**Folding camera quadcopter: product brief**

**Who and why**
- For beginners and teenagers who want to film outings from the air and carry the aircraft in a day bag.
- Small camera drones get left at home because their propellers stick out and break.

**What it must do**
- Fold and unfold by hand, without tools, and stay open in flight.
- Fly for 18 minutes on one charge in calm air.
- Show a forward view that the user can set by hand anywhere from level to straight down, and a second view that always looks down.
- Let the user swap the battery by hand and a propeller with a small screwdriver.

**Size and mass**
- Folded, propellers on: fits a pouch of 165 x 155 x 70 mm.
- Open: no more than 300 mm over the propeller tips, in width or length.
- Flying mass 143 g, battery included.

**Loads and surroundings**
- Survives a 20 g landing and a sideways knock of 5 N at any ground contact.
- Used indoors and outdoors in dry weather. No rain rating.

**Must fit**
- 3.7 V nominal supply.
- Charges at 5 V from our stock micro USB B lead, plug body 10.6 x 8.5 mm.
- Takes our clip-on propeller guards. Each needs a slot 17 mm wide and 2.8 mm high beside its propeller. Guards come off for packing.

**Volume and cost**
- 100,000 a year.
- Factory cost of USD 17 or less, battery included, handset excluded.

**Who makes it**
- A plastic toy maker that buys in motors, cells and camera modules.
- Its moulds open in one straight line. Slides are not available.
- Assembly is by hand at benches, with small screwdrivers.

---

**What the mass and the landing ask**

The brief allows 143 g. My build list comes to more: shells 35, flight board 8, cameras and tray 9, battery 51, four arms with drives 48, four propellers with shafts 12, together 163 g. I size everything for 163 g. Each rotor then carries 41 g, or 0.40 N, in hover. A 20 g landing puts 0.163 x 9.81 x 20 / 4 = 8 N on each foot.

**Eighteen minutes calls for large, slow propellers**

Ideal hover power is inversely proportional to propeller diameter. Propellers of 62 mm would be easy to stow, but they need twice the ideal power of 124 mm ones. I take 124 mm. Open, the tips span 272 mm across and 256 mm along, inside the 300 mm limit. Front and rear discs on one side pass 8 mm apart, so little more diameter is available.

I estimate hover at 6,700 rpm and 4.3 mN·m per rotor, and 6 A from the cell in all. A 2,000 mAh cell then gives 2.0 / 6 = 20 minutes.

**A cheap motor needs a gear**

Brushless motors would each need a three-phase driver. The cost aim rules them out. A coreless brushed 8.5 x 20 mm motor needs only one MOSFET with its diode and current shunt.

At 18,000 rpm/V this motor gives 0.53 mN·m per ampere. Driving the propeller directly would take 4.3 / 0.53 = 8 A each. A 10-tooth pinion on a 54-tooth gear gives 5.4:1, and hover takes about 1.85 A in each motor with losses, which suits the 3 A plugs. The MOSFET chops the supply, so the cell gives less than the motors' sum. The controller holds each motor to 3 A, which is about 7 mN·m at the rotor after losses.

Full throttle, estimated at 7,900 rpm, turns the motor at 42,700 rpm. That takes 2.4 V plus 2.5 A x 0.33 ohm, or 3.2 V, and leaves 0.5 V of the nominal supply for cell, contacts and leads. Thrust rises by (7,900 / 6,700)², or 1.4 times the weight.

**Short arms on fixed stubs**

Fixed arms cannot enter the pouch. Arms hinged at the body's flank would be about 50 mm long. With hinges 50 mm ahead of and behind the middle, front and rear pods would fold onto the same spot.

I therefore carry the hinges out on four fixed stubs, 42 mm from the centreline, and make the arms 35 mm long from hinge to rotor. They swing 120 degrees. Folded, the front and rear rotor axes lie 30 mm apart along each side. The front arms stand 5 mm higher so that their blades lie over the rear ones, and the front feet are 5 mm longer to keep the body level. Because the blades overlap, the front arms open first.

**Keeping an arm open**

Each arm turns on a 4 mm post of the lower shell with 0.2 mm play. The hinge screw clamps the upper shell onto the post's end, 0.2 mm above the arm's sleeve, so tightening it does not pinch the arm.

A sprung tongue in the stub drops a tooth into a notch at each end of travel. The open notch has a steep flank, and the arm meets its stop 2.5 degrees before the tooth is home, so the tooth keeps pressing it there. I estimate 0.1 N·m to release it, against a rotor reaction of 7 mN·m. Friction will shift that figure, so it needs testing.

A hand pushing 20 N past the open stop loads the shoulder, about 7 mm from the hinge, with 20 x 35 / 7 = 100 N. The shoulder meets the stub wall end on.

**One piece sets the gear mesh**

With module 0.3 teeth, separate seats for motor and rotor would add their errors to the mesh. One carrier holds both, 9.65 mm apart. Two sprung jaws push the motor onto ribs on the side toward the rotor.

The rotor shaft is headed from C10C steel, with a hexagon that drives the propeller. It runs in two 2 x 5 x 2.5 mm ball bearings. The gear is pressed on a 1.5 mm knurl up to a shoulder, which leaves 0.3 mm end float without adjustment. Acetal on nylon runs dry. The propellers are polypropylene, which bends in a strike.

**Battery and wiring**

The cell, a 1 A charger and a socket share a case that slides in from the tail. A rib on its lid blocks it upside down. The charging port is 11 x 8.7 mm for the stock plug, and the micro USB socket stands on the charger board with its mouth in the middle of the port. Four motors at their limit and the electronics draw 12.5 A, and the battery contacts are rated 15 A.

Motor leads run through the hollow arm, round the hinge post and through the stub to the board. A slack loop takes up the swing.

**Two views**

The front camera turns on two trunnions. An O-ring of 1 mm cord sits in a gap of 0.65 to 0.85 mm on each side and holds the tilt by friction. A servo would add cost and mass for something the user sets by hand. The second camera and the video board lie in a tray under the belly.

**Twenty-one mouldings, straight-opening moulds**

At 100,000 a year steel moulds pay off. ABS serves for the structure: it is cheap, tough and can be cemented. Walls are mostly 1.0 to 1.3 mm with about 0.7 degrees of draft on ribs and bosses. Without slides, every hole must lie along the opening or on a parting line. Hence the camera's bearings are split between shell and tray, and the detent tongues are formed through windows in the stub floors.

Arms need two mirrored moulds, one for each diagonal pair. Carrier, pod cover and arm cover are symmetrical, so one design of each serves all four corners.

**Assembly and service**

Motor, pinion and bearings go into the carrier, and the carrier into the arm. The pod cover follows, then shaft, gear, arm cover and foot. The flight board and nose parts go into the lower shell, then the loaded tray from below. Arms drop on their posts, plugs go home, and the upper shell closes everything. Battery and propellers come last. One M1.6 screw frees a propeller.

**Check against the brief**

- Folded size: met, 149 x 139 x 62 mm with the blades laid as stowed, in a pouch of 165 x 155 x 70 mm.
- Open size: met, 272 x 256 mm against 300 mm.
- Mass: missed, about 163 g against 143 g. The battery pack alone is 51 g, the price of the flight time. Thinner shells and arms and a smaller cell must take off the 20 g and whatever a stronger drive adds; how much each can give has to be worked out against the filling of the moulds, the landing and the 18 minutes.
- Flight time: to be tested. The estimate is 20 minutes to an empty cell, 18 with a tenth left.
- Landing and knock: to be tested. The landing puts 8 N x 37 mm = 0.30 N·m on each hinge. A knock toward closing can put 5 N x 37 mm = 0.185 N·m on a detent that lets go at an estimated 0.1 N·m. The arm could then fold and bring turning blades onto the neighbouring rotor. A stiffer tongue or a steeper open notch has to be worked out, still light enough to fold by hand.
- Folding by hand and staying open: to be tested.
- Views: range met, 0 to 90 degrees in front and one fixed downward. Whether the O-rings hold the angle in flight is to be tested.
- Propeller change: met, one screw.
- Battery change: needs no tool. The pull to free it from its contacts is to be tested.
- Supply and guard slots: met, with one 3.7 V cell charged from 5 V, and a slot of 17 x 2.8 mm in each pod.
- Charging plug: its body fits the port, with 0.1 mm to spare above and below. Whether the stock plug's tongue lies centrally enough in its body to enter the socket is to be tested.
- Dry use: met. The motor housings are open for cooling and unsealed.
- Cost: not costed. Parts, moulding and bench time have to be added up against the USD 17. Brushed motors, shared moulds and hand-set tilt serve it.

The weak spots are the mass and the thrust margin: 1.4 times the weight at half charge, and an estimated 1.3 at 3.5 V. That is little reserve in wind, and a gust could press the aircraft down onto someone. At 143 g the margin at half charge would be 1.4 x 163 / 143 = 1.6, so motor and gear must also be reworked toward the usual 2, which may outgrow the 3 A plugs and the 15 A battery contacts. The emergency stop is a radio command, which a controller that hangs would not obey. A watchdog chip on the flight board therefore resets the controller when the pulse from its control loop stays away for 0.1 s. In reset, a resistor on each MOSFET's gate holds the motor off. The aircraft then falls, and the motors stay off until the user starts them again. When the link is lost for 1 s, the controller levels the aircraft, sinks at 0.5 m/s and stops the propellers on the ground. Both the cut-off and this landing are to be tested. The model that follows still lacks the stronger drive, the lighter build and the firmer detent; these three, the two tests, the cost and the other open points in the list hold up its release.

design.py (build123d, millimetres) builds the pieces and their assembly, and ends with product, the parts list, where each made piece names the folder of its shop programs. Its other words: bodies: what moves as one, the first standing still; joins: how the copies of a body hold; joints: a tree, each at 0 in the pose drawn; stops: copies that meet at the end of a range; couples: gears, screws, belts and cables; followers: pushed along until they touch; cables: drawn only; order: each copy with the way it comes from, and how far; show: about six seconds of the product at work; limbs: a latch, tab or flap that bends as part of its piece; yearly: how many are made in a year; spec: the ratings, loads, sizes and flows of such a product; drives: what moves each axis; balances: it walks, flies, swims or balances. Part 1 of 3:

FILE: design.py
"""Folding camera quadcopter, drawn folded: x to the right, y toward the nose, z up from the feet."""

import math
from functools import cache

from build123d import *


# ---- Mouldings in general
WALL, STOUT_WALL = 1.0, 1.2  # the stout one for pieces that are knocked and handled
RIB_DRAFT = math.tan(math.radians(0.7))
SLOT = 1.0  # round a tongue that bends
GLUE_GAP = 0.1
SCREW, PILOT, CLEAR, BOSS, HEAD_ROOM = 1.7, 1.35, 1.9, 3.4, 3.6  # 1.7 mm tapping screw
SMALL, SMALL_PILOT, SMALL_CLEAR, SMALL_BOSS, SMALL_HEAD_ROOM = 1.4, 1.1, 1.6, 3.0, 3.0  # 1.4 mm tapping screw

# ---- Body: right halves of its outlines from nose to tail, as (x, y, corner radius)
SPLIT = 30  # the seam between the shells
NOSE = [(0, 69, 90), (18.6, 67.2, 3), (24.6, 50, 8), (25, 22, 10)]
TAIL = [(23.3, -13, 15), (28, -24, 12), (23.5, -66.3, 7), (5.5, -69.1, 60)]
PANEL = [(21.7, 3.5, 30), (14.8, -50.9, 6), (9, -53.3, 1.5), (5, -43.9, 1)]
PANEL_TOP = [(0, 66.4, 90), (14, 65, 3), (18.4, 49, 8), (18.8, 22, 10), (19.6, 3.5, 30), (13.2, -49.7, 4.5), (9.8, -51.1, 0.4), (6, -42.5, 2)]
WAIST, HULL_FRONT = (23.1, 11.3, 4), (23.1, 14, 0)
DECK = [(14, 13, 0), (14, -23, 5), (19.8, -32, 8), (17.1, -58.4, 5), (4.7, -59.7, 80)]
SHOULDER_Z, CANOPY_Z = 41, 50
CROWN_Z, CROWN_Y, CROWN_ALONG, CROWN_ACROSS = 47.8, 8, 430, 110  # highest point, and the radii of the top
CROWN_WALL = 1.1  # leads the melt from the tail to the nose
TAIL_SLOPE, HULL_Z, DECK_Z = 0.08, 39.2, 43.9  # heights where y = 0
TRIM = [(19.2, -7.4, 0), (26.6, -25, 9), (22.3, -65, 7), (5.3, -67.5, 65)]
TRIM_THICK, TRIM_TIP_Y, TRIM_PEG = 1.1, -10.5, 1.6
TRIM_PEGS = [(22.4, -30), (20.6, -52), (8, -62.6)]
BELLY_Z, BELLY_INSET, KNEE_Z, KNEE_INSET = 14.8, 3.2, 19, 1.0
FLOOR_Z = BELLY_Z + STOUT_WALL
CHIN = [(50, BELLY_Z), (68.5, 25.5)]
BUTTON_Y, BUTTON_D, BUTTON_NECK, BUTTON_ROOT_Y, BUTTON_STEM = -11.8, 11.4, 3.6, -18.8, 2.2
BUTTON_SLOT = 0.9  # room for the mould's steel
SWITCH_Y, STEM_GAP, BUTTON_SWING = BUTTON_Y + 2.5, 0.3, 3.3  # the switch lies toward the tongue's tip
SHELL_SCREW, SHELL_SCREW_Z = (15.5, 47), 34
LOCATORS = [(0, 22), (-54.5, 23.4)]  # y and x of the tabs that locate the shells

# ---- Nose
GRILLE_Y, GRILLE_BOTTOM, GRILLE_TOP, GRILLE_BACK, GRILLE_RIBS, GRILLE_PITCH = 61.5, 28.5, 34.5, 2.3, 12, 2.3
LAMP_X, LAMP_BARREL, LAMP_FRONT_Y, LED_D, GRILLE_HOLLOW = 17.2, 5.8, 68.2, 3, 14  # the barrels take 3 mm LEDs
LAMP_Z = (GRILLE_BOTTOM + GRILLE_TOP) / 2
LENS_D, LENS_SEAT, LENS_DOME = 3.7, 1.3, 0.7
VISOR_HALF, VISOR_TOP, VISOR_PROUD = 16.5, 42, 0.3

# ---- Stubs and folds. Heights are those of the rear arms; the front ones stand higher by FRONT_RISE
HINGE, FRONT_RISE, SWING = (42, 50), 5, 120
FRONT_FOLDED, REAR_FOLDED = -88.5, -96.5
STUB = [(18, 49.8, 0), (37.8, 57.8, 2), (44, 57.5, 1), (48.1, 51, 2), (47, 45, 2), (36.6, 35.9, 3), (18, 25.2, 0)]
STUB_BLEND = [(17, 58, 0), (21.2, 58, 0), (23.3, 51.9, 4)]  # the front stubs run into the nose in a curve
STUB_BOTTOM, STUB_TOP, STUB_PLATE, STUB_BEVEL = 22, 34.5, 1.2, 1.5
EAR, EAR_D, EAR_HOLE = (47.2, 53), 2.8, 1.0
POST_D, POST_PLAY, POST_TOP = 4.0, 0.2, 32
STOP_AT, STOP_R, STOP_RUN = 50, 7.4, 11  # the open stop, a radial shoulder on the arm: its angle, tip, and where its ramp ends in the wall

# ---- Detents, about the hinge. The tongue is drawn with x outward and y toward its root
DETENT_AT, FOLDED_NOTCH, OPEN_NOTCH = 258, 1.0, 0.85  # angle on the arm, and depths: folded, the tongue rests unbent
OPEN_EARLY = 2.5  # the arm meets its open stop this far before the tooth is home, so the tooth keeps pressing it there
TOOTH_R, TOOTH_BACK, TOOTH_FRONT, OPEN_FLANK, FOLDED_RAMP = 0.3, 28, 25, 20, 22  # its steep back holds the arm open up to 3 N on the pod
TONGUE_AT, TONGUE_FACE, TONGUE_ROOT, TONGUE_THICK, TONGUE_TIP_THICK = 162, 6.25, 12.5, 2.45, 1.5
TONGUE_BOTTOM, TONGUE_TOP, TONGUE_SLOT, TONGUE_SWING = 23.35, 29.6, 0.6, 5.2
TONGUE_BOSS = [(5.6, TONGUE_ROOT, 0.5), (11.4, TONGUE_ROOT, 0.5), (11.4, 17, 0.5), (5.6, 16.6, 0.5)]  # hollow; roots the tongue in the stub's floor

# ---- Arm and pod, about the hinge with x along the arm
ARM, ARM_HALF, EYE_R, EYE_INNER_R, SLEEVE_D = 35, 5, 6, 4.5, 6.1
ARM_BOTTOM, ARM_TOP, WIRE_SILL, WIRE_WINDOW = 23.4, 32.1, 29.7, (135, 285)
ARM_FLOOR, ARM_WALL = ARM_BOTTOM + WALL, 1.3
SLEEVE_RIBS = (42, 90, 138, 198, 258, 318)  # tie the sleeve to the eye, and back its notches
COVER_SCREW_X, COVER_SCREW_Z = 11, 24.7
POD_R, POD_BACK, POD_BOTTOM, POD_WALL = 12.5, 17.5, 17.5, 1.15
POD = [(POD_R, 17.9, 11.8), (-POD_BACK, 6.7, 1.8)]
GUSSET = [(0.6, 3.85, 0), (2.4, 3.85, 0), (5.5, 8.1, 0), (0.6, 6.1, 0)]  # leads the arm's walls into the pod's
GUARD_SLOT, GUARD_SLOT_HIGH = 17, 2.8
LUG_R, LUG_ANGLE, LUG_BOSS = 9.65, 104, 2.8  # outside the gear, where a driver reaches
FOOT_SCREWS = (POD_R + 0.4, -POD_BACK - 0.4)
FOOT_PLATE, FOOT_ROOT, FOOT_SOLE = 1.1, (-3.5, 11, 5.5), (-2.2, 5.8, 3)  # from x, to x, half width
POD_DECK, HOOD_TOP, CAP_TOP, CAP_R, TOWER_R = 36.5, 41.5, 48, 5.8, 4.8
WINDOWS = [[(5.9, 39), (11, 31), (11.2, 56), (5.9, 55)], [(6.1, 67), (11.2, 63), (11.2, 89), (6.1, 85)], [(6.8, 126), (11.4, 121), (13.6, 149), (10.4, 146)]]  # corners: radius, angle
SCALLOPS, SCALLOP_R, SCALLOP_DEEP = [(0, 2.3, 4.6), (LUG_ANGLE, 1.2, 2.6), (-LUG_ANGLE, 1.2, 2.6)], 6.7, 1.8  # sunk in the deck: angle, inner and outer half width

# ---- Drive
MODULE, PINION_TEETH, GEAR_TEETH, SHIFT, BACKLASH = 0.3, 10, 54, 0.3, 0.05
CENTRES = MODULE * (PINION_TEETH + GEAR_TEETH) / 2 + 0.05
MOTOR_D, MOTOR_LENGTH, MOTOR_SHAFT, MOTOR_SHAFT_OUT, MOTOR_SEAT = 8.5, 20, 1.0, 6, 10  # 8520 coreless motor
MOTOR_Z, MOTOR_FLOAT = ARM_FLOOR + WALL, 0.3
BEARING_D, BEARING_WIDE, BEARING_LAND, SHAFT_D = 5, 2.5, 4.2, 2  # MR52ZZ
TOWER_TOP, TUBE_D = 43, 7
SEAT_RIBS, SEAT_RIB_D, SEAT_PLAY = 6, 0.5, 0.1  # motor and bearings sit on ribs in loose bores
MOTOR_PRESS = 0.02  # on the diameter; the ribs toward the tower set the gears' centre distance
JAW_RIB_AT, JAW_PRESS = 150, 0.1  # the seat's far half is two sprung jaws, whose ribs stand this far into the can and push it onto the others
BEARING_PRESS = 0.06  # only centres them: the shaft's head and the gear keep the bearings on their shoulders
PINION_PRESS, KNURL_PRESS, END_FLOAT = 0.05, 0.05, 0.3  # the gear is pressed home on the shaft's shoulder, which leaves this float
PINION_Z, PINION_WIDE, GEAR_Z, GEAR_WIDE, GEAR_HUB, GEAR_NOSE, GEAR_HOLES = 19.4, 3.6, 19.6, 2, 3.6, 2.8, 6
SHAFT_BOTTOM, KNURL_D, HEX, HEX_TOP, PROP_SCREW, PROP_THREAD = 19.2, 1.5, 3, 49.6, 1.6, 4.6
KNURL_TOP, TAP_DRILL, TAP_DRILL_DEEP = ARM_FLOOR - END_FLOAT, 1.25, 5.6

# ---- Propeller: radius, leading edge, trailing edge, pitch angle, thickness
BLADE = [(0, 5.5, 5.5, 0, 1.9), (6, 5.8, 6.9, 8, 1.8), (12, 7, 10.4, 12.5, 1.6), (18, 7.7, 12.3, 13, 1.45), (24, 7.8, 11.7, 13.5, 1.35),
         (31, 7.3, 10.3, 14, 1.25), (38, 6.7, 8.9, 13.5, 1.2), (46, 5.9, 7.4, 12.5, 1.1), (54, 5.2, 5.9, 11.5, 1.05), (62, 4.5, 4.5, 10, 1), (70, 3.7, 3.1, 9, 1)]
PROP_R, TIP_HALF, TIP_R, BLADE_EDGE, CAMBER, BLADE_Z = 62, 3.3, 5, 0.6, 0.03, 55
STEM_D, STEM_BOTTOM, HUB_RECESS, HUB_FLOOR, HUB_FLARE = 6.2, 43.5, 4.2, 1.2, 2.6
FRONT_PROP, REAR_PROP = 111.5, 103

# ---- Battery
PACK_HALF, PACK_FRONT, PACK_BOTTOM, PACK_RIM, PACK_WALL, PACK_PLAY, PACK_LEAD_IN = 16.6, 34, 16.15, 28.6, 1.15, 0.25, 1
PACK_FLOOR, PACK_TOP = PACK_BOTTOM + PACK_WALL, PACK_RIM + WALL
PACK = [(PACK_HALF, PACK_FRONT, 1.5), (PACK_HALF, -65.8, 1.5), (0, -68.5, 70)]
GRIP_RIBS, GRIP_RIB = [(-57.5, 0.7), (-60.5, 0.7), (-63.5, 1.6)], 1.1  # y, and how far each stands out
GRIP_X, GRIP_Y = 14.5, -55  # the finger recesses in the tail's corners
KEY_X, KEY_HIGH, KEY_PLAY = -9.8, 2, 0.4  # a rib on the lid: upside down, the pack does not enter
CELL, CELL_Y, CELL_PLAY, CELL_LEAD_X = (30.5, 62, 10), -9, 0.5, 11  # 103060 pouch at its largest, with its protection circuit
CELL_BACK, CELL_FRONT = CELL_Y - CELL[1] / 2, CELL_Y + CELL[1] / 2
CONTACT_HALF, CONTACT_HIGH, CONTACT_DEEP, CONTACT_PITCH, BLADE_PIN, CONTACT_PLAY = 5, 6, 6, 5, (0.6, 4.5, 3), 0.15
CONTACT_Z, CONTACT_FUNNEL, CONTACT_FLANGE, CONTACT_TAIL = PACK_RIM - CONTACT_HIGH, 0.7, (6.6, 1.4, 2.6), 2.5  # flange: half width, and from and to behind the face
BLOCK_Y = (PACK_FRONT + 1.3, PACK_FRONT + 5.3)  # the contact block hangs under the flight board
LATCH_HALF, LATCH_ROOT, LATCH_TIP, LATCH_LIFT, BARB, BARB_LONG = 5.5, -46, -60, 5.5, 1.05, 5
CHARGER_HALF, CHARGER_Y, CHARGER_CORNER, CHARGER_Z, CHARGER_THICK = 12, (-65.3, -45), 1, 21.5, 0.8
USB_HALF, USB_BOTTOM, USB_TOP = 5.5, 19.2, 27.9  # takes the 10.6 x 8.5 body of a micro USB B plug
USB_SOCKET = (7.5, 5, 2.5)  # on the charger board, which puts its mouth in the middle of the port
LATCH_PLAY, LATCH_STOP_GAP = 0.4, 1.4
RAIL_TOP, RAIL_TAPER, RUNNER_X, SILL_Y = 19, 0.2, 12, -63
TOP_RAIL_X, TOP_RAIL_END, KEEPER_X, KEEPER_Y, KEEPER_RAMP, TOP_PLAY = 12.2, -40, 8.3, (26, 33), (4.5, 1.6), 0.25  # ribs that keep the pack down

# ---- Flight board
BOARD_HALF, BOARD_Y, BOARD_CORNER, BOARD_Z, BOARD_THICK, BOARD_HOLE, BOARD_NECK = 21.5, (-27, 22), 2, 33, 0.8, 2.0, 7
BOARD = [(BOARD_NECK, BLOCK_Y[1] + 1, 1.5), (BOARD_NECK, BOARD_Y[1], 1), (BOARD_HALF, BOARD_Y[1], BOARD_CORNER), (BOARD_HALF, BOARD_Y[0], BOARD_CORNER)]
BOARD_TOP = BOARD_Z + BOARD_THICK
BOARD_SCREWS = [(19.1, 18.5), (19.1, -23.5)]
PH, EH = (2, 1.95, 7.6, 4.8, 6.25), (2.5, 2.5, 8.2, 4.2, 6.7)  # JST side entry sockets: pitch, end margin, depth, height, pins behind the mouth
PLUG_OUT, PLUG_IN, PLUG_GRIP = 2, 4.8, 0.02
MOTOR_SOCKET_X, LAMP_SOCKET_X, VIDEO_SOCKET_X = 13.3, -5.5, 3.5
CHARGER_PADS, THERMISTOR_PAD = [(-2.5, -47.5), (2.5, -47.5)], (-6.5, -47.5)  # cell minus and plus
ANTENNA_PAD, BAROMETER = (-18.5, -6), (14.5, -7.4)
FOAM, FOAM_WINDOW, FOAM_CORNER = (11, 10, 2), (5, 4), 1  # two layers; the lower has a window for the barometer
SWITCH_SIDE, SWITCH_BODY, SWITCH_HIGH, SWITCH_KNOB, SWITCH_TRAVEL = 6, 3.5, 5, 3.5, 0.25

# ---- Cameras and belly tray
PIVOT_Y, PIVOT_Z, TRUNNION_D, TRUNNION_PLAY = 60.5, 26.5, 4.2, 0.2
RING_BORE, RING_CORD = 4, 1  # an O-ring on each trunnion, squeezed between camera and cheeks, keeps the tilt
CAMERA_HALF, CAMERA_R, CAMERA_RIM, BEZEL_FRONT, CAMERA_WINDOW = 9, 5, 6.5, 9.8, (6.6, 2.7)
CHEEK, CHEEK_HALF, RECESS_HALF, RECESS_FRONT, CABLE_WINDOW = (9.85, 11.25), 3.6, 12.4, 65.4, (3, 42.5, 61.5)
PLUG_WINDOW = (6, CABLE_WINDOW[1], 51)  # passes the video board's plug
RECESS_BACK, RECESS_ROOF = PIVOT_Y - CAMERA_R - 0.05, PIVOT_Z + CAMERA_R + 0.05
TRAY_HALF, TRAY_Y, TRAY_BOTTOM = 13, (-14, 55), 8.5
TRAY_PROW = [(41, TRAY_BOTTOM), (57, 15.3), (65, 22.5)]  # its underside climbs to the camera's bearings, as (y, z)
TRAY_SCREWS, TRAY_SCREW_Z = [(7.5, 38), (-7.5, 38), (0, -8.5)], 10.4
DOWN_CAMERA_Y, DOWN_LENS_D, VIDEO_Y, VIDEO_SIZE, TRAY_SHELF = 0, 5, 21, (20, 27, 0.8), 10.5
FLAT_CABLE_Z = TRAY_SHELF + VIDEO_SIZE[2] + 0.6  # the mouths of the video board's sockets
SPRUE_STUD, SPRUE_STUD_D = (-7.5, 1), 2.6  # beside the down camera, clear of its cable

# The four corners: name, side, end, rise, and the folded arm's direction as it would be at the front right
CORNERS = [("front right", 1, 1, FRONT_RISE, FRONT_FOLDED), ("front left", -1, 1, FRONT_RISE, FRONT_FOLDED),
           ("rear right", 1, -1, 0, REAR_FOLDED), ("rear left", -1, -1, 0, REAR_FOLDED)]


# ---------------------------------------------------------------- Outlines and drafted features
def both(half):
    """A whole outline from its right half."""
    return [*half, *[(-x, *rest) for x, *rest in reversed(half) if x]]


def pairs(spots):
    return [(side * x, y) for x, y in spots for side in (1, -1)]


def rect(x0, x1, y0, y1, r=0):
    return [(x0, y0, r), (x1, y0, r), (x1, y1, r), (x0, y1, r)]


def polar(r, angle):
    return r * math.cos(math.radians(angle)), r * math.sin(math.radians(angle))


def turned(corners, angle, about=(0, 0)):
    c, s = polar(1, angle)
    return [(about[0] + x * c - y * s, about[1] + x * s + y * c, *rest) for x, y, *rest in corners]


def flipped(corners, side, end):
    return [(side * x, end * y, *rest) for x, y, *rest in corners]


def outline(corners, z, inset=0.0, slope=0.0):
    """The closed line through rounded corners, moved in by inset, at height z + slope * y."""
    if sum(a[0] * b[1] - b[0] * a[1] for a, b in zip(corners, [*corners[1:], corners[0]])) < 0:
        corners = corners[::-1]
    points = [Vector(c[0], c[1]) for c in corners]
    ways = [(q - p).normalized() for p, q in zip(points, [*points[1:], points[0]])]
    bends = []
    for k, (point, corner) in enumerate(zip(points, corners)):
        a, b = ways[k - 1], ways[k]
        turn = math.atan2(a.cross(b).Z, a.dot(b))
        point += Vector(-a.Y - b.Y, a.X + b.X) * (inset / (1 + a.dot(b)))
        r = max(corner[2] - inset * math.copysign(1, turn), 0.2) if corner[2] else 0
        run, rise = r * math.tan(abs(turn) / 2), r / math.cos(turn / 2) - r
        bend = [point - a * run, point + (b - a).normalized() * rise, point + b * run] if r else [point]
        bends.append([Vector(p.X, p.Y, z + slope * p.Y) for p in bend])
    edges = []
    for bend, after in zip(bends, [*bends[1:], bends[0]]):
        edges += [Edge.make_three_point_arc(*bend)] if len(bend) == 3 else []
        edges.append(Edge.make_line(bend[-1], after[0]))
    return Wire(edges)


class Tiers(BasePartObject):
    """A straight loft through one outline at several (height, inset)."""

    def __init__(self, corners, *levels, mode=Mode.ADD):
        super().__init__(Solid.make_loft([outline(corners, *level) for level in levels], ruled=True), mode=mode)


class Pad(Tiers):
    """A rib, wall or pocket: its outline at the tip, wider at the root by the draft."""

    def __init__(self, corners, root, tip, draft=RIB_DRAFT, mode=Mode.ADD):
        super().__init__(corners, (root, -draft * abs(tip - root)), (tip, 0), mode=mode)


class Pin(BasePartObject):
    """A boss, peg or cored hole along z: d at the tip, wider at the root by the draft."""

    def __init__(self, d, root, tip, draft=RIB_DRAFT, mode=Mode.ADD):
        high, plane = abs(tip - root), Plane((0, 0, root), z_dir=(0, 0, tip - root))
        pin = Solid.make_cone(d / 2 + draft * high, d / 2, high, plane) if draft else Solid.make_cylinder(d / 2, high, plane)
        super().__init__(pin, mode=mode)


class Across(BasePartObject):
    """A side outline (y, z) drawn out from x0 to x1."""

    def __init__(self, points, x0, x1, mode=Mode.ADD):
        super().__init__(Solid.extrude(Face(Wire.make_polygon([(x0, y, z) for y, z in points])), (x1 - x0, 0, 0)), mode=mode)


# ---------------------------------------------------------------- The body's skin, or the room that a wall leaves in it
def crown_z(x, y):
    return CROWN_Z - (y - CROWN_Y) ** 2 / (2 * CROWN_ALONG) - x * x / (2 * CROWN_ACROSS)


def chin_z(y):
    (y0, z0), (y1, z1) = CHIN
    return z0 + (y - y0) * (z1 - z0) / (y1 - y0)


@cache
def crown(wall):
    """All that lies under the doubly curved top."""
    across, along = 30, 80
    sag = [[(i * i * 2 - 1) * across**2 / (2 * CROWN_ACROSS) + (j * j * 2 - 1) * along**2 / (2 * CROWN_ALONG) for j in (-1, 0, 1)] for i in (-1, 0, 1)]
    poles = [[(i * across, CROWN_Y + j * along, CROWN_Z - wall - sag[i + 1][j + 1]) for j in (-1, 0, 1)] for i in (-1, 0, 1)]
    return Solid.extrude(Face.make_bezier_surface(poles), (0, 0, -25))


@cache
def canopy(wall):
    """The nose and the raised panel that runs back from it to the notch."""
    sides = both(NOSE + PANEL)
    with BuildPart() as part:
        add(Solid.make_loft([outline(sides, SPLIT - wall, wall), outline(sides, SHOULDER_Z - 0.3 * wall, wall + 0.35),
                             outline(both(PANEL_TOP), CANOPY_Z - 0.3 * wall, 1.05 * wall)], ruled=True))
        add(crown(wall * CROWN_WALL / WALL), mode=Mode.INTERSECT)
    return part.part


@cache
def hull(wall):
    """The waist and tail: flank, the slope that carries the trim, and the deck."""
    sides, deck = both([HULL_FRONT, *TAIL]), both(DECK)
    return Solid.make_loft([outline(sides, SPLIT - wall, wall), outline(sides, HULL_Z - 0.65 * wall, wall + 0.3, TAIL_SLOPE),
                            outline(deck, DECK_Z - TRIM_THICK - 0.75 * wall, 0.9 * wall, TAIL_SLOPE),
                            outline(deck, DECK_Z - wall, 0.9 * wall + 0.15, TAIL_SLOPE)], ruled=True)


def recess(wall):
    """The room for the camera under the nose, or that room with its wall."""
    with BuildPart() as part:
        Pad(rect(-RECESS_HALF - wall, RECESS_HALF + wall, RECESS_BACK - wall, 75), BELLY_Z - 1, RECESS_ROOF + wall)
    return part.part


@cache
def keel(wall):
    """The lower body, with its chin."""
    with BuildPart() as part:
        Tiers(both([*NOSE, WAIST, *TAIL]), (BELLY_Z + STOUT_WALL * wall / WALL, BELLY_INSET + 0.6 * wall), (KNEE_Z + 0.3 * wall, KNEE_INSET + wall), (SPLIT + wall, wall))
        Across([(y, chin_z(y) + 1.2 * wall) for y in (40, 72)] + [(72, 0), (40, 0)], -30, 30, mode=Mode.SUBTRACT)
    return part.part


@cache
def stubs(wall, way):
    """The four stubs above (way 1) or below (way -1) the seam."""
    with BuildPart() as part:
        for _, side, end, rise, _ in CORNERS:
            face = (STUB_TOP if way > 0 else STUB_BOTTOM) + rise
            skin = [(face - way * STUB_PLATE / 2, 0.2), (face, STUB_BEVEL)]
            levels = [(face - way * STUB_PLATE * wall, WALL + 0.2)] if wall else skin
            Tiers(flipped(STUB_BLEND + STUB[1:] if end > 0 else STUB, side, end), (SPLIT - way * wall, wall), *levels)
    return part.part


def on_stubs(spot):
    return [(side * spot[0], end * spot[1], rise) for _, side, end, rise, _ in CORNERS]


def at_hinge(corners, angle, side, end):
    return flipped(turned(corners, angle, HINGE), side, end)


@cache
def arm_ways(way):
    """What the arms sweep in the stubs. Its two edges are their stops; the open one is square to the wall, which takes the shoulder end on."""
    half = ARM_HALF + 0.02
    stop = [(*polar(r, STOP_AT), 0) for r in (2 * STOP_R, half / math.sin(math.radians(STOP_AT)))]
    with BuildPart() as part:
        for _, side, end, rise, folded in CORNERS:
            plate = (STUB_TOP - STUB_PLATE if way > 0 else STUB_BOTTOM + STUB_PLATE) + rise
            sweep = [(0, -half, 0), (22, -half, 0), (*polar(25, SWING / 2), 0), *turned([(22, half, 0), *stop, (0, half, 0)], SWING)]
            Pad(at_hinge(sweep, folded, side, end), SPLIT - way, plate)
    return part.part


def upper_notch():
    """For the grille."""
    with BuildPart() as part:
        Pad(rect(-30, 30, GRILLE_Y, 80), SPLIT - 1, GRILLE_TOP)
    return part.part


def lower_notch():
    side = RECESS_HALF + WALL + 0.3
    with BuildPart() as part:
        Pad(both([(30, 80, 0), (30, GRILLE_Y, 0), (side, GRILLE_Y, 0), (side, RECESS_FRONT, 0)]), GRILLE_TOP, GRILLE_BOTTOM)
    return part.part


def pack_way():
    """The bay's mouth, with a sill that slopes up to its floor."""
    half = PACK_HALF + PACK_PLAY
    with BuildPart() as part:
        Pad(rect(-half, half, -80, GRIP_Y + 2 * WALL), SPLIT + 1, FLOOR_Z)
        Across([(SILL_Y, FLOOR_Z), (SILL_Y - 5, FLOOR_Z - 1), (SILL_Y - 5, FLOOR_Z + 1), (SILL_Y, FLOOR_Z + 1)], -half, half)
    return part.part


def finger_recesses(wall):
    """The tail's lower corners are cut away beside the pack's ribbed flanks; with a wall, the room that this takes inside."""
    with BuildPart() as part:
        for side in (1, -1):
            Pad(rect(side * GRIP_X, side * 28, -80, GRIP_Y + wall), BELLY_Z - 1, SPLIT + 2 if wall else PACK_RIM + 0.3)
    return part.part


def key_way():
    """The notch in the tail for the rib on the pack's lid."""
    half = WALL / 2 + KEY_PLAY
    with BuildPart() as part:
        Pad(rect(KEY_X - half, KEY_X + half, -80, -66), SPLIT - 1, PACK_TOP + KEY_HIGH + KEY_PLAY)
    return part.part


# ---------------------------------------------------------------- Body pieces
def make_upper_shell():
    with BuildPart() as part:
        for skin in (canopy(0), hull(0), stubs(0, 1)):
            add(skin)
        with BuildPart():  # the visor above the grille
            Tiers(both([*NOSE, WAIST]), (SPLIT, -VISOR_PROUD), (VISOR_TOP, 0.35 - VISOR_PROUD))
            Pad(rect(-VISOR_HALF, VISOR_HALF, 66, 80), SPLIT - 1, VISOR_TOP + 1, mode=Mode.INTERSECT)
        for room in (canopy(WALL), hull(WALL), stubs(WALL, 1), arm_ways(1), upper_notch(), key_way()):
            add(room, mode=Mode.SUBTRACT)
        # Hinge screws sit in wells; each stub ends in a small eye
        with Locations(*on_stubs(HINGE)):
            Pin(HEAD_ROOM + 2 * WALL, STUB_TOP - WALL, POST_TOP)
            Pin(HEAD_ROOM, STUB_TOP + 1, POST_TOP + WALL, mode=Mode.SUBTRACT)
            Pin(CLEAR, STUB_TOP, POST_TOP, 0, mode=Mode.SUBTRACT)
        with Locations(*on_stubs(EAR)):
            Pin(EAR_D, STUB_TOP - STUB_PLATE, STUB_TOP - 0.15, 0)
            Pin(EAR_HOLE, STUB_TOP, STUB_TOP - STUB_PLATE, 0, mode=Mode.SUBTRACT)
        # Power button: a tongue with a stem down to the switch
        with BuildSketch(Plane.XY.offset(CROWN_Z - 4)):
            for grow, mode in ((0, Mode.ADD), (-BUTTON_SLOT, Mode.SUBTRACT)):
                with Locations((0, BUTTON_Y)):
                    Circle(BUTTON_D / 2 + grow, mode=mode)
                    Rectangle(BUTTON_NECK + 2 * (BUTTON_SLOT + grow), BUTTON_Y - BUTTON_ROOT_Y - grow, align=(Align.CENTER, Align.MAX), mode=mode)
        extrude(amount=5, mode=Mode.SUBTRACT)
        with BuildPart():
            with BuildSketch(Plane.XY.offset(crown_z(0, BUTTON_Y) - 0.6)):
                with Locations((0, BUTTON_Y)):
                    Circle(3.7)
                    Circle(3.1, mode=Mode.SUBTRACT)
                    Polygon((0, 0), (4, 4.5), (-4, 4.5), align=None, mode=Mode.SUBTRACT)
                with Locations((0, BUTTON_Y + 2)):
                    SlotOverall(3.8, 0.6, rotation=90)
            extrude(amount=2)
            add(crown(-0.25), mode=Mode.INTERSECT)
        with Locations((0, SWITCH_Y)):
            Pin(BUTTON_STEM, crown_z(0, SWITCH_Y) - WALL / 2, BOARD_TOP + SWITCH_HIGH + STEM_GAP)
        # Screw bosses and the holes for the trim's pegs
        with Locations(*pairs([SHELL_SCREW])):
            Pin(BOSS, crown_z(*SHELL_SCREW) - WALL / 2, SHELL_SCREW_Z)
            Pin(PILOT - 0.1, SHELL_SCREW_Z, crown_z(*SHELL_SCREW) - CROWN_WALL - 0.1, mode=Mode.SUBTRACT)
        with Locations(*pairs(TRIM_PEGS)):
            Pin(TRIM_PEG + 2 * GLUE_GAP, SPLIT + 2, CROWN_Z, 0, mode=Mode.SUBTRACT)
        # Rails guide the pack's lid from the mouth on, and two ramped keepers bring its nose down to the contacts
        with BuildPart():
            guide, (run, rise) = PACK_TOP + TOP_PLAY, KEEPER_RAMP
            with Locations(*pairs([(TOP_RAIL_X, 0)])):
                Pad(rect(-CROWN_WALL / 2, CROWN_WALL / 2, -70, TOP_RAIL_END), CROWN_Z, guide)
            with Locations(*pairs([(KEEPER_X, 0)])):
                Pad(rect(-WALL / 2, WALL / 2, *KEEPER_Y), CROWN_Z, guide)
            Across([(KEEPER_Y[0] + run, guide), (KEEPER_Y[0] - run, guide + 2 * rise), (KEEPER_Y[0] - run, guide)], -20, 20, mode=Mode.SUBTRACT)
            Across([(SILL_Y, guide), (-71, SPLIT + 0.1), (-71, guide)], -20, 20, mode=Mode.SUBTRACT)
            add(canopy(WALL / 2) + hull(WALL / 2), mode=Mode.INTERSECT)
    return part.part


def slope_z(x, y):
    """Height of the slope under the trim."""
    return max(point.Z for point, _ in hull(0).find_intersection_points(Axis((x, y, 0), (0, 0, 1))))


def make_trim():
    with BuildPart() as part:
        add(hull(0).moved(Pos(0, 0, TRIM_THICK)))
        Pad(both(TRIM), SPLIT + 2, CANOPY_Z, 0, mode=Mode.INTERSECT)
        Tiers(both(DECK), (SPLIT, -0.1), (CANOPY_Z, -0.1), mode=Mode.SUBTRACT)
        Pad(both([(x + 0.05, y, 0) for x, y, _ in PANEL[:2]]), SPLIT, CANOPY_Z, 0, mode=Mode.SUBTRACT)
        Pad(rect(-30, 30, TRIM_TIP_Y, 0), SPLIT, CANOPY_Z, 0, mode=Mode.SUBTRACT)
        add(hull(0), mode=Mode.SUBTRACT)
        for spot in TRIM_PEGS:
            with Locations(*pairs([spot])):
                Pin(TRIM_PEG, slope_z(*spot) + TRIM_THICK / 2, slope_z(*spot) - 1.9, 0)
    return part.part


def tooth(depth, angle, lean, spread):
    """A rounded point sunk into the eye by depth, at that angle about the hinge; its flanks run out at two angles to the direction lean."""
    back, front = lean + spread[0], lean - spread[1]
    centre = Vector(*polar(EYE_R - depth + TOOTH_R, angle))
    point = centre - Vector(*polar(TOOTH_R / math.sin(math.radians(sum(spread) / 2)), (back + front) / 2))
    return point, Vector(*polar(1, back)), Vector(*polar(1, front))


def tongue_plan(folded):
    """A tapered tongue with its tooth, for the arm that lies folded at that angle."""
    point, back, front = tooth(FOLDED_NOTCH - 0.02, folded + DETENT_AT - TONGUE_AT, 0, (TOOTH_BACK, TOOTH_FRONT))
    heel, toe = (point + way * (TONGUE_FACE - point.X) / way.X for way in (back, front))
    return [(TONGUE_FACE - 0.5, TONGUE_ROOT + 0.6, 0), (TONGUE_FACE, TONGUE_ROOT - 1.2, 4), (heel.X, heel.Y, 0.4), (point.X, point.Y, TOOTH_R), (toe.X, toe.Y, 0),
            (TONGUE_FACE + TONGUE_TIP_THICK, toe.Y + 0.5, 0.5), (TONGUE_FACE + TONGUE_THICK, TONGUE_ROOT + 0.6, 0)]


def tongues():
    """Beside each hinge post, a tongue whose tooth drops into the arm's notches."""
    with BuildPart() as part:
        for _, side, end, rise, folded in CORNERS:
            top, boss = TONGUE_TOP + rise, at_hinge(TONGUE_BOSS, TONGUE_AT, side, end)
            Pad(at_hinge(tongue_plan(folded), TONGUE_AT, side, end), TONGUE_BOTTOM + rise, top)
            Pad(boss, STUB_BOTTOM + WALL + rise, top)
            Tiers(boss, (top, STOUT_WALL), (STUB_BOTTOM + STUB_PLATE + rise, STOUT_WALL + 0.1), mode=Mode.SUBTRACT)
    return part.part


def tongue_windows():
    """The narrow windows in the stubs' floors through which the mould forms the tongues' undersides."""
    with BuildPart() as part:
        for _, side, end, rise, folded in CORNERS:
            *_, heel, _, toe, tip, root = tongue_plan(folded)
            inner, nose, front, back = TONGUE_FACE - TONGUE_SLOT, EYE_R - FOLDED_NOTCH - TONGUE_SLOT, toe[1] - TONGUE_SLOT, TONGUE_ROOT - 0.1
            window = [(inner, back, 0.4), (inner, heel[1] + 1.6, 1), (nose, heel[1], 0.5), (nose, front, 0.8), (tip[0] + TONGUE_SLOT, front, 0.8), (root[0] + TONGUE_SLOT, back, 0.4)]
            Pad(at_hinge(window, TONGUE_AT, side, end), STUB_BOTTOM + rise - 1, TONGUE_BOTTOM + rise, 0)
    return part.part


def bay():
    """The pack's runners, its rails, which close in toward the end wall, and the pocket that holds the contact block both ways."""
    rail, end, half = PACK_HALF + PACK_PLAY, PACK_FRONT + 0.1, CONTACT_HALF + CONTACT_PLAY
    pocket = rect(-half, half, BLOCK_Y[0] - CONTACT_PLAY, BLOCK_Y[1] + CONTACT_PLAY)
    top = CONTACT_Z + CONTACT_HIGH - 1
    with BuildPart() as part:
        Pad(both([(rail + WALL, end + WALL, 0.5), (rail + WALL, GRIP_Y + WALL / 2, 0), (rail + 0.1, GRIP_Y + WALL / 2, 0), (rail, end - 16, 0),
                  (rail - RAIL_TAPER, end - 7, 0), (rail - RAIL_TAPER, end, 0)]), FLOOR_Z - 0.5, RAIL_TOP)
        for side in (1, -1):
            Across([(SILL_Y, FLOOR_Z - 0.1), (SILL_Y + 3, PACK_BOTTOM), (end + 0.5, PACK_BOTTOM), (end + 0.5, FLOOR_Z - 0.1)], side * (RUNNER_X - 0.6), side * (RUNNER_X + 0.6))
        Pad(rect(-half - 1.1, half + 1.1, end + 0.1, BLOCK_Y[1] + CONTACT_PLAY + 1.1, 0.5), FLOOR_Z - 0.5, top)
        Tiers(pocket, (top, -0.35), (top - 0.8, -0.08), (FLOOR_Z - 1, 0.05), mode=Mode.SUBTRACT)
        Pad(rect(1.3 - half, half - 1.3, PACK_FRONT - 1, BLOCK_Y[0] + 1), top + 1, CONTACT_Z + 0.5, mode=Mode.SUBTRACT)  # way for the blades
    return part.part


def make_lower_shell():
    with BuildPart() as part:
        add(keel(0))
        add(stubs(0, -1))
        for room in (keel(WALL) - finger_recesses(WALL), stubs(WALL, -1), arm_ways(-1), pack_way()):
            add(room, mode=Mode.SUBTRACT)
        # The camera's recess
        with BuildPart():
            add(recess(WALL))
            Across([(y, chin_z(y) + WALL / 2) for y in (50, 67.2)] + [(67.2, GRILLE_TOP), (50, GRILLE_TOP)], -20, 20, mode=Mode.INTERSECT)
        add(recess(0), mode=Mode.SUBTRACT)
        add(lower_notch(), mode=Mode.SUBTRACT)
        with Locations(*on_stubs(HINGE)):
            Pin(POST_D - 0.1, STUB_BOTTOM + WALL, POST_TOP)
            Pin(SLEEVE_D + 1, STUB_BOTTOM + WALL, ARM_BOTTOM, 0)
            Pin(PILOT - 0.1, POST_TOP, STUB_BOTTOM + STUB_PLATE + WALL, mode=Mode.SUBTRACT)
        add(tongue_windows(), mode=Mode.SUBTRACT)
        add(tongues())
        # Battery bay, with the latch's window and vents
        add(bay())
        Pad(rect(-LATCH_HALF - 1, LATCH_HALF + 1, LATCH_TIP - LATCH_PLAY, LATCH_TIP + 10, 0.5), BELLY_Z - 1, FLOOR_Z + 1, 0, mode=Mode.SUBTRACT)
        with BuildSketch(Plane.XY.offset(BELLY_Z - 1)):
            with Locations((0, -28)), GridLocations(4, 15, 6, 2):
                SlotOverall(11, 1.6, rotation=90)
        extrude(amount=3, mode=Mode.SUBTRACT)
        # Posts for the flight board, cored from below, and wells for the shell screws
        with Locations(*pairs(BOARD_SCREWS)):
            Pin(BOSS, FLOOR_Z - 0.4, BOARD_Z)
            Pin(PILOT - 0.05, BOARD_Z, BOARD_Z - 5, mode=Mode.SUBTRACT)
            Pin(1.6, BELLY_Z - 1, BELLY_Z + 5, mode=Mode.SUBTRACT)
        with Locations(*pairs([SHELL_SCREW])):
            Pin(HEAD_ROOM + 2 * WALL, FLOOR_Z - 0.4, SHELL_SCREW_Z)
            Pin(HEAD_ROOM, BELLY_Z - 1, SHELL_SCREW_Z - WALL, mode=Mode.SUBTRACT)
            Pin(CLEAR, SPLIT, SHELL_SCREW_Z, 0, mode=Mode.SUBTRACT)
        # Ribs with tabs that locate the upper shell
        with BuildPart():
            for side in (1, -1):
                for y, x in LOCATORS:
                    Pad(rect(side * (PACK_HALF + 1), side * (x + 0.3), y - WALL / 2, y + WALL / 2), BELLY_Z + 0.6, SPLIT - 0.1)
                    Pad(rect(side * (x - 2), side * x, y - WALL / 2, y + WALL / 2), SPLIT - 1, SPLIT + 1.5, 0)
            add(keel(WALL / 2) + Pos(0, 0, SPLIT + 5) * Box(60, 140, 10, mode=Mode.PRIVATE), mode=Mode.INTERSECT)
        add(finger_recesses(0), mode=Mode.SUBTRACT)
        # Upper halves of the camera's bearings, the way for its cables, and bosses for the tray
        with Locations(*pairs([(sum(CHEEK) / 2, PIVOT_Y)])):
            Pad(rect((CHEEK[0] - CHEEK[1]) / 2, (CHEEK[1] - CHEEK[0]) / 2, -CHEEK_HALF, CHEEK_HALF), RECESS_ROOF + 0.5, PIVOT_Z)
        with Locations((0, PIVOT_Y, PIVOT_Z)):
            Cylinder((TRUNNION_D + TRUNNION_PLAY) / 2, 2 * CHEEK[1] + 1, rotation=(0, 90, 0), mode=Mode.SUBTRACT)
        Pad(rect(-CABLE_WINDOW[0], CABLE_WINDOW[0], *CABLE_WINDOW[1:]), BELLY_Z - 1, GRILLE_TOP, 0, mode=Mode.SUBTRACT)
        Pad(rect(-PLUG_WINDOW[0], PLUG_WINDOW[0], *PLUG_WINDOW[1:], 1), BELLY_Z - 1, KNEE_Z, 0, mode=Mode.SUBTRACT)
        Pad(rect(-10, 10, DOWN_CAMERA_Y + 4, PACK_FRONT - 3, 2), BELLY_Z - 1, FLOOR_Z + 1, 0, mode=Mode.SUBTRACT)  # lightens the floor over the tray
        with Locations(*TRAY_SCREWS):
            Pin(BOSS, BELLY_Z + 0.5, TRAY_SCREW_Z + WALL)
            Pin(PILOT - 0.05, TRAY_SCREW_Z, FLOOR_Z + 0.5, mode=Mode.SUBTRACT)
        with Locations(SPRUE_STUD):
            Pin(SPRUE_STUD_D, BELLY_Z + 0.5, TRAY_SCREW_Z + WALL)
    return part.part


def grille_room():
    """The hollow behind the grille, between the blocks that hold the lamps. Face up, as the grille is drawn."""
    with BuildPart() as standing:
        Tiers(both([*NOSE, WAIST]), (0, GRILLE_BACK), (60, GRILLE_BACK))
    with BuildPart() as part:
        Pad(rect(-GRILLE_HOLLOW, GRILLE_HOLLOW, -50, -10), GRILLE_Y - 1, LAMP_FRONT_Y)
        add(standing.part.rotate(Axis.X, 90), mode=Mode.INTERSECT)
    return part.part


def make_grille():
    """Drawn with its face up: z is forward, y is down."""
    plan, low, high = both([*NOSE, WAIST]), GRILLE_BOTTOM + 0.02, GRILLE_TOP - 0.05
    back, front = GRILLE_Y + 0.1, 70
    lean = RIB_DRAFT * (front - back)
    with BuildPart() as standing:
        Tiers(plan, (low, 0.9), (high, 0.9))
        with BuildPart():
            with GridLocations(GRILLE_PITCH, 0, GRILLE_RIBS, 1):
                Pad(rect(-WALL / 2, WALL / 2, 66, front), low, high, 0)
            Tiers(plan, (low, 0.1), (high, 0.1), mode=Mode.INTERSECT)
        Across([(back, low), (front, low + lean), (front, high - lean), (back, high)], -30, 30, mode=Mode.INTERSECT)
        with BuildPart():  # a tab behind the upper shell's wall
            Tiers(plan, (high - 2, 1.35), (high + 1.5, 1.35))
            Pad(rect(-10, 10, back, front), low, high + 2, 0, mode=Mode.INTERSECT)
        Pad(rect(-CAMERA_HALF - 0.2, CAMERA_HALF + 0.2, 0, 80), low - 1, RECESS_ROOF + 0.2, 0, mode=Mode.SUBTRACT)
    with BuildPart() as part:
        add(standing.part.rotate(Axis.X, 90))
        add(grille_room(), mode=Mode.SUBTRACT)
        with Locations(*pairs([(LAMP_X, -LAMP_Z)])):
            Pin(LAMP_BARREL - 0.1, back, LAMP_FRONT_Y)
            Pin(LED_D + GLUE_GAP, GRILLE_Y, LAMP_FRONT_Y - LENS_SEAT, mode=Mode.SUBTRACT)
            Pin(LENS_D + GLUE_GAP, LAMP_FRONT_Y + 1, LAMP_FRONT_Y - LENS_SEAT, 0, mode=Mode.SUBTRACT)
    return part.part


def make_lens():
    with BuildPart() as part:
        with BuildSketch(Plane.XZ):
            with BuildLine():
                Polyline((0, LENS_SEAT + LENS_DOME), (0, 0), (LENS_D / 2 - 0.3, 0), (LENS_D / 2, 0.3), (LENS_D / 2, LENS_SEAT))
                TangentArc((0, LENS_SEAT + LENS_DOME), (LENS_D / 2, LENS_SEAT), tangent=(1, 0))
            make_face()
        revolve(axis=Axis.Z)
    return part.part


# ---------------------------------------------------------------- Arm and pod
POD_PLAN = [*POD, *flipped(POD[::-1], 1, -1)]
LUGS = [polar(LUG_R, LUG_ANGLE), polar(LUG_R, -LUG_ANGLE)]


def arm_notches():
    """The slot for a propeller guard, and the window in the eye through which the leads leave."""
    with BuildPart() as part:
        Pad(rect(ARM + 5, ARM + POD_R + 4, -GUARD_SLOT / 2, GUARD_SLOT / 2), ARM_TOP + 1, ARM_TOP - GUARD_SLOT_HIGH)
        Pad([(0, 0, 0), *[(*polar(11, a), 0) for a in (WIRE_WINDOW[0], sum(WIRE_WINDOW) / 2, WIRE_WINDOW[1])]], ARM_TOP + 1, WIRE_SILL)
    return part.part


@cache
def make_arm_a():
    """The arm that opens anticlockwise: front right and rear left."""
    lean, pod_lean = RIB_DRAFT * (ARM_TOP - ARM_BOTTOM), RIB_DRAFT * (ARM_TOP - POD_BOTTOM)
    with BuildPart() as part:
        Pin(2 * (EYE_R - lean), ARM_TOP, ARM_BOTTOM)
        Tiers(rect(0, ARM - POD_BACK + 2, -ARM_HALF, ARM_HALF), (ARM_TOP, 0), (ARM_BOTTOM, lean))
        shoulder = [(*polar(EYE_R - WALL / 2, STOP_AT), 0), (*polar(STOP_R, STOP_AT), 0), (STOP_RUN, ARM_HALF - WALL, 0)]
        Tiers(shoulder, (ARM_TOP, 0), (ARM_BOTTOM, lean))
        with Locations((ARM, 0)):
            Tiers(POD_PLAN, (ARM_TOP, 0), (POD_BOTTOM, pod_lean))
        for x, top in zip(FOOT_SCREWS, (ARM_TOP - GUARD_SLOT_HIGH, ARM_FLOOR)):
            with Locations((ARM + x, 0)):
                Pin(SMALL_BOSS, top, POD_BOTTOM)
                Pin(SMALL_PILOT - 0.1, POD_BOTTOM, min(top - 1.2, POD_BOTTOM + 6), mode=Mode.SUBTRACT)
        with Locations((ARM, 0)):
            Tiers(POD_PLAN, (ARM_TOP, POD_WALL), (ARM_FLOOR, POD_WALL + lean), (POD_BOTTOM, POD_WALL), mode=Mode.SUBTRACT)
        add(arm_notches(), mode=Mode.SUBTRACT)
        # The channel for the leads, and the sleeve that turns on the post
        Pin(2 * EYE_INNER_R, ARM_TOP, ARM_FLOOR, mode=Mode.SUBTRACT)
        Tiers(rect(0, ARM - POD_BACK + 4, -ARM_HALF, ARM_HALF), (ARM_TOP, ARM_WALL), (ARM_BOTTOM + ARM_WALL + 0.2, ARM_WALL + lean), mode=Mode.SUBTRACT)
        Pin(SLEEVE_D, ARM_BOTTOM + 0.5, POST_TOP - POST_PLAY)
        for angle in SLEEVE_RIBS:
            half = 0.9 if angle == DETENT_AT else WALL / 2
            Pad(turned(rect(SLEEVE_D / 2 - 0.5, EYE_R - 0.6, -half, half), angle), ARM_BOTTOM + 0.5, WIRE_SILL)
        Pin(POST_D + POST_PLAY - 0.1, ARM_BOTTOM - 0.5, POST_TOP, mode=Mode.SUBTRACT)
        with Locations((0, 0, ARM_BOTTOM)):
            Cone(POST_D / 2 + 0.5, POST_D / 2, 0.5, align=(Align.CENTER, Align.CENTER, Align.MIN), mode=Mode.SUBTRACT)
        # Detent notches: the folded one lets go over a gentle ramp; in the open one a steep flank stands behind the tooth
        for angle, depth, spread in ((DETENT_AT, FOLDED_NOTCH, (TOOTH_BACK, 90 - FOLDED_RAMP)), (DETENT_AT - SWING - OPEN_EARLY, OPEN_NOTCH, (OPEN_FLANK, 90 - FOLDED_RAMP))):
            point, back, front = tooth(depth, angle, angle, spread)
            Pad([(*tuple(p)[:2], r) for p, r in ((point, TOOTH_R), (point + front * 4, 0), (point + back * 3, 0))], ARM_BOTTOM - 1, WIRE_SILL + 0.1, mode=Mode.SUBTRACT)
        # Seats for the screws of cover and carrier, and the gussets
        with Locations((COVER_SCREW_X, 0)):
            Pin(SMALL_HEAD_ROOM + 2 * WALL, ARM_BOTTOM + 0.5, COVER_SCREW_Z + WALL)
            Pin(SMALL_HEAD_ROOM, ARM_BOTTOM - 1, COVER_SCREW_Z, mode=Mode.SUBTRACT)
            Pin(SMALL_CLEAR, ARM_BOTTOM, ARM_TOP, 0, mode=Mode.SUBTRACT)
        for side in (1, -1):
            Pad(turned(rect(LUG_R - 2, POD_R - 0.7, -2.5, 2.5, 0.6), side * LUG_ANGLE, (ARM, 0)), ARM_BOTTOM, ARM_FLOOR, 0)
            Pad(flipped(turned(GUSSET, 0, (ARM - POD_BACK, 0)), 1, side), ARM_BOTTOM, ARM_TOP - 0.2)
        Pad(rect(ARM - POD_BACK + 0.5, ARM - POD_BACK + 2, -ARM_HALF, ARM_HALF), ARM_BOTTOM, ARM_BOTTOM + ARM_WALL + 0.2, 0)
        with Locations(*[(ARM + x, y) for x, y in LUGS]):
            Pin(SMALL_CLEAR, ARM_BOTTOM, ARM_FLOOR, 0, mode=Mode.SUBTRACT)
    return part.part


def make_arm_b():
    with BuildPart() as part:
        add(make_arm_a().mirror(Plane.XZ))
    return part.part

def make_arm_cover():
    end = ARM - POD_BACK - 0.3
    with BuildPart() as part:
        with BuildSketch(Plane.XY.offset(ARM_TOP)):
            Circle(EYE_R)
            Rectangle(end, 2 * ARM_HALF, align=(Align.MIN, Align.CENTER))
            Circle(HEAD_ROOM / 2 + WALL + 0.2, mode=Mode.SUBTRACT)
        extrude(amount=WALL)
        chamfer(part.faces().sort_by(Axis.Z)[-1].outer_wire().edges(), 0.3)
        for side in (1, -1):
            Pad(rect(EYE_R + 1.5, end - 1, side * (ARM_HALF - ARM_WALL - 0.1), side * (ARM_HALF - ARM_WALL - WALL - 0.1)), ARM_TOP, ARM_TOP - 1, 0)
        with Locations((COVER_SCREW_X, 0)):
            Pin(SMALL_BOSS, ARM_TOP, COVER_SCREW_Z + WALL)
            Pin(SMALL_PILOT, COVER_SCREW_Z, ARM_TOP - 0.5, 0, mode=Mode.SUBTRACT)
    return part.part


SEAT_RIB = rect(-SEAT_RIB_D / 2, 1, -SEAT_RIB_D / 2, SEAT_RIB_D / 2, SEAT_RIB_D / 2 - 0.02)


def ribbed_seat(d, press, mouth, floor, draft):
    """The room for a part of diameter d: a loose bore, less the straight ribs that grip it."""
    with BuildPart() as part:
        Pin(d + SEAT_PLAY, mouth, floor, draft)
        with PolarLocations((d - press + SEAT_RIB_D) / 2, SEAT_RIBS, 30):
            Pad(SEAT_RIB, floor, mouth, 0, mode=Mode.SUBTRACT)
    return part.part


def motor_room(mouth):
    """The motor's ribbed bore. Its ledge lies only toward the tower, so that the jaws are free down to their lower edges."""
    with BuildPart() as part:
        add(ribbed_seat(MOTOR_D, MOTOR_PRESS, mouth, ARM_FLOOR, RIB_DRAFT))
        for angle in (JAW_RIB_AT, -JAW_RIB_AT):
            Pad(turned(SEAT_RIB, angle, polar((MOTOR_D + SEAT_RIB_D) / 2 - JAW_PRESS, angle)), ARM_FLOOR, mouth, 0, mode=Mode.SUBTRACT)
        Pad(rect(SEAT_RIB_D, MOTOR_D, -MOTOR_D, MOTOR_D), ARM_FLOOR, MOTOR_Z, 0, mode=Mode.SUBTRACT)
    return part.part


def make_carrier():
    """Holds motor and rotor bearings at the gears' centre distance; about the rotor axis."""
    seat_top = MOTOR_Z + MOTOR_SEAT
    with BuildPart() as part:
        with BuildSketch(Plane.XY.offset(ARM_FLOOR)):
            add(Face(outline(POD_PLAN, 0, POD_WALL + 0.25)))
            with Locations((-POD_BACK, 0)):
                Rectangle(2 * (POD_BACK - CENTRES), 2 * POD_R, mode=Mode.SUBTRACT)
        extrude(amount=WALL)
        Pin(TUBE_D, ARM_FLOOR, TOWER_TOP)
        Pad(rect(-CENTRES, 0, -WALL / 2, WALL / 2), MOTOR_Z, seat_top - 1)
        for side in (1, -1):  # ribs from the tower to the screws
            Pad(turned(rect(0, LUG_R - LUG_BOSS / 2 - 0.3, -WALL / 2, WALL / 2), side * LUG_ANGLE), MOTOR_Z, MOTOR_Z + 2.5)
        with Locations((-CENTRES, 0)):
            Pin(MOTOR_D + 2 * WALL + 0.3, ARM_FLOOR, seat_top)
            add(motor_room(seat_top), mode=Mode.SUBTRACT)
            Pin(4.4, ARM_FLOOR, MOTOR_Z, 0, mode=Mode.SUBTRACT)
            Pad(rect(-MOTOR_D, 0, -1.3, 1.3), seat_top + 1, ARM_FLOOR, mode=Mode.SUBTRACT)  # parts the jaws, and passes the leads
        with Locations((-CENTRES, 0, seat_top)):
            Cone(MOTOR_D / 2 - 2 * JAW_PRESS, MOTOR_D / 2 + 0.3, 0.5, align=(Align.CENTER, Align.CENTER, Align.MAX), mode=Mode.SUBTRACT)
        middle = (ARM_FLOOR + TOWER_TOP) / 2
        for mouth, way in ((ARM_FLOOR, 1), (TOWER_TOP, -1)):
            add(ribbed_seat(BEARING_D, BEARING_PRESS, mouth, mouth + way * BEARING_WIDE, 0), mode=Mode.SUBTRACT)
            Pin(BEARING_D - 0.3, mouth, mouth + way * 0.35, 1, mode=Mode.SUBTRACT)
            Pin(BEARING_LAND - 0.15, mouth, middle, mode=Mode.SUBTRACT)
        with Locations(*LUGS):
            Pin(SMALL_CLEAR, ARM_FLOOR, MOTOR_Z, 0, mode=Mode.SUBTRACT)
    return part.part


@cache
def pod_hood(wall):
    """Skirt, scalloped deck, the hood from tower to motor, and the motor's cap with the duct for the leads."""
    tower, cap = TOWER_R - wall, CAP_R - wall
    with BuildPart() as part:
        Tiers(POD_PLAN, (ARM_TOP - wall, wall), (POD_DECK - 0.8 - 0.4 * wall, wall + 0.1), (POD_DECK - wall, 0.6 * wall + 0.9))
        for angle, inner, outer in SCALLOPS:
            scallop = [(SCALLOP_R, -inner, 0.8), (POD_R + 1, -outer, 0), (POD_R + 1, outer, 0), (SCALLOP_R, inner, 0.8)]
            Tiers(turned(scallop, angle), (POD_DECK + 1, -wall - 0.1), (POD_DECK - SCALLOP_DEEP - wall, -wall), mode=Mode.SUBTRACT)
        Tiers([(TOWER_R, -4.3, 4.3), (TOWER_R, 4.3, 4.3), (-CENTRES, CAP_R - 0.3, 0), (-CENTRES, 0.3 - CAP_R, 0)],
              (POD_DECK - 2, wall - 0.2), (HOOD_TOP - 0.7 - 0.4 * wall, wall), (HOOD_TOP - wall, 0.6 * wall + 0.7))
        with BuildSketch(Plane.XZ) as section:
            Polygon(*[(x - CENTRES, z) for x, z in [(0, POD_DECK - 2), (cap + 0.2, POD_DECK - 2), (cap, CAP_TOP - 1.2 - 0.4 * wall), (cap - 1.2 + 0.6 * wall, CAP_TOP - wall), (0, CAP_TOP - wall)]], align=None)
        revolve(axis=Axis((-CENTRES, 0, 0), (0, 0, 1)))
        Tiers(rect(-POD_BACK + 0.2, -CENTRES, -2.3, 2.3, 1.2), (POD_DECK - 2, wall), (CAP_TOP - 0.2 - wall, wall + 0.18))
    return part.part


def cap_slots():
    """Cooling slots in the motor's cap."""
    with BuildPart() as part:
        for angle in (90, -90):
            Pad(turned(rect(2.2, CAP_R + 2, -1.1, 1.1, 0.5), angle, (-CENTRES, 0)), CAP_TOP + 1, HOOD_TOP + 0.5, mode=Mode.ADD)
    return part.part


def make_pod_cover():
    with BuildPart() as part:
        add(pod_hood(0))
        add(pod_hood(WALL), mode=Mode.SUBTRACT)
        add(cap_slots(), mode=Mode.SUBTRACT)
        Pin(TUBE_D + 0.35, POD_DECK, HOOD_TOP + 1, 0, mode=Mode.SUBTRACT)
        with BuildPart(mode=Mode.SUBTRACT):
            for window in WINDOWS:
                for side in (1, -1):
                    Pad([(*polar(r, side * angle), 0.4) for r, angle in window], POD_DECK + 1, POD_DECK - WALL - 0.2, 0)
        under = POD_DECK - SCALLOP_DEEP - WALL
        for side in (1, -1):
            Pad(turned(rect(LUG_R, POD_R - 0.6, -WALL, WALL), side * LUG_ANGLE), under + WALL / 2, ARM_TOP)
        with Locations(*LUGS):
            Pin(LUG_BOSS, under + WALL / 2, MOTOR_Z)
            Pin(SMALL_PILOT - 0.15, MOTOR_Z, under - 0.3, mode=Mode.SUBTRACT)
        with Locations((1.4 - CENTRES, 0)):  # keeps the motor down in its seat
            Pin(1.4, CAP_TOP - WALL / 2, MOTOR_Z + MOTOR_LENGTH + MOTOR_FLOAT)
    return part.part


def leg(length, wall):
    """The tapered leg under a pod, or the room in it."""
    sections = []
    for z in (POD_BOTTOM - 0.5 + 1.5 * wall, POD_BOTTOM - length + wall):
        down = (POD_BOTTOM - z) / length
        x0, x1, half = (root + (sole - root) * down for root, sole in zip(FOOT_ROOT, FOOT_SOLE))
        sections.append(outline(rect(x0, x1, -half, half, 1.6), z, 1.04 * wall))
    return Solid.make_loft(sections, ruled=True)


def foot(length):
    under = POD_BOTTOM - FOOT_PLATE
    with BuildPart() as part:
        Tiers(POD_PLAN, (POD_BOTTOM, 0.18), (under + 0.4, 0.2), (under, 0.6))
        add(leg(length, 0))
        add(leg(length, WALL), mode=Mode.SUBTRACT)
        for angle in (60, -60, 110, -110):  # tabs that locate it in the pod
            Pad(turned(rect(POD_R - POD_WALL - 1.15, POD_R - POD_WALL - 0.15, -1.2, 1.2), angle), POD_BOTTOM - 0.5, POD_BOTTOM + 1.2, 0)
        with Locations(*[(x, 0) for x in FOOT_SCREWS]):
            Pin(SMALL_BOSS + 0.6, POD_BOTTOM, under, 0)
            Pin(SMALL_CLEAR, POD_BOTTOM, under, 0, mode=Mode.SUBTRACT)
        with BuildSketch(Plane.XY.offset(under)):
            with Locations((-CENTRES + 1, 0)), GridLocations(3, 0, 3, 1):
                SlotOverall(9, 1.4, rotation=90)  # air for the motor
        extrude(amount=FOOT_PLATE, mode=Mode.SUBTRACT)
    return part.part


def make_front_foot():
    """Longer by the front arms' rise, so that the body stands level."""
    return foot(POD_BOTTOM + FRONT_RISE)


def make_rear_foot():
    return foot(POD_BOTTOM)


# ---------------------------------------------------------------- Drive
def teeth(count, shift):
    """Involute teeth of 20 degrees, the first along x."""
    pressure, pitch = math.radians(20), MODULE * count / 2
    base, root, tip = pitch * math.cos(pressure), pitch + MODULE * (shift - 1.25), pitch + MODULE * (shift + 1)
    involute = lambda r: math.tan(a := math.acos(min(base / r, 1))) - a
    thick = MODULE * (math.pi / 2 + 2 * shift * math.tan(pressure)) - BACKLASH / 2
    half = lambda r: math.degrees(thick / (2 * pitch) + involute(pitch) - involute(r))
    start = max(base, root)
    edges = []
    for at in (360 * k / count for k in range(count)):
        up, down = ([polar(r, at + side * half(r)) for r in (start, (start + tip) / 2, tip)] for side in (-1, 1))
        after = at + 360 / count - half(start)
        gap = [down[0], *([polar(root, at + half(start)), polar(root, after)] if root < base else []), polar(start, after)]
        edges += [Edge.make_three_point_arc(*up), Edge.make_line(up[-1], down[-1]), Edge.make_three_point_arc(*down[::-1])]
        edges += [Edge.make_line(a, b) for a, b in zip(gap, gap[1:])]
    return Face(Wire(edges))


def make_pinion():
    with BuildPart() as part:
        extrude(teeth(PINION_TEETH, SHIFT), PINION_WIDE, dir=(0, 0, 1))
        with BuildSketch():  # a hexagonal bore: the flats grip the shaft and yield into the corners, which spares the hub
            RegularPolygon((MOTOR_SHAFT - PINION_PRESS) / 2, 6, major_radius=False)
        extrude(amount=PINION_WIDE, mode=Mode.SUBTRACT)
        Pin(MOTOR_SHAFT - 2 * PINION_PRESS, PINION_WIDE, PINION_WIDE - 0.35, 0.5, mode=Mode.SUBTRACT)
    return part.part
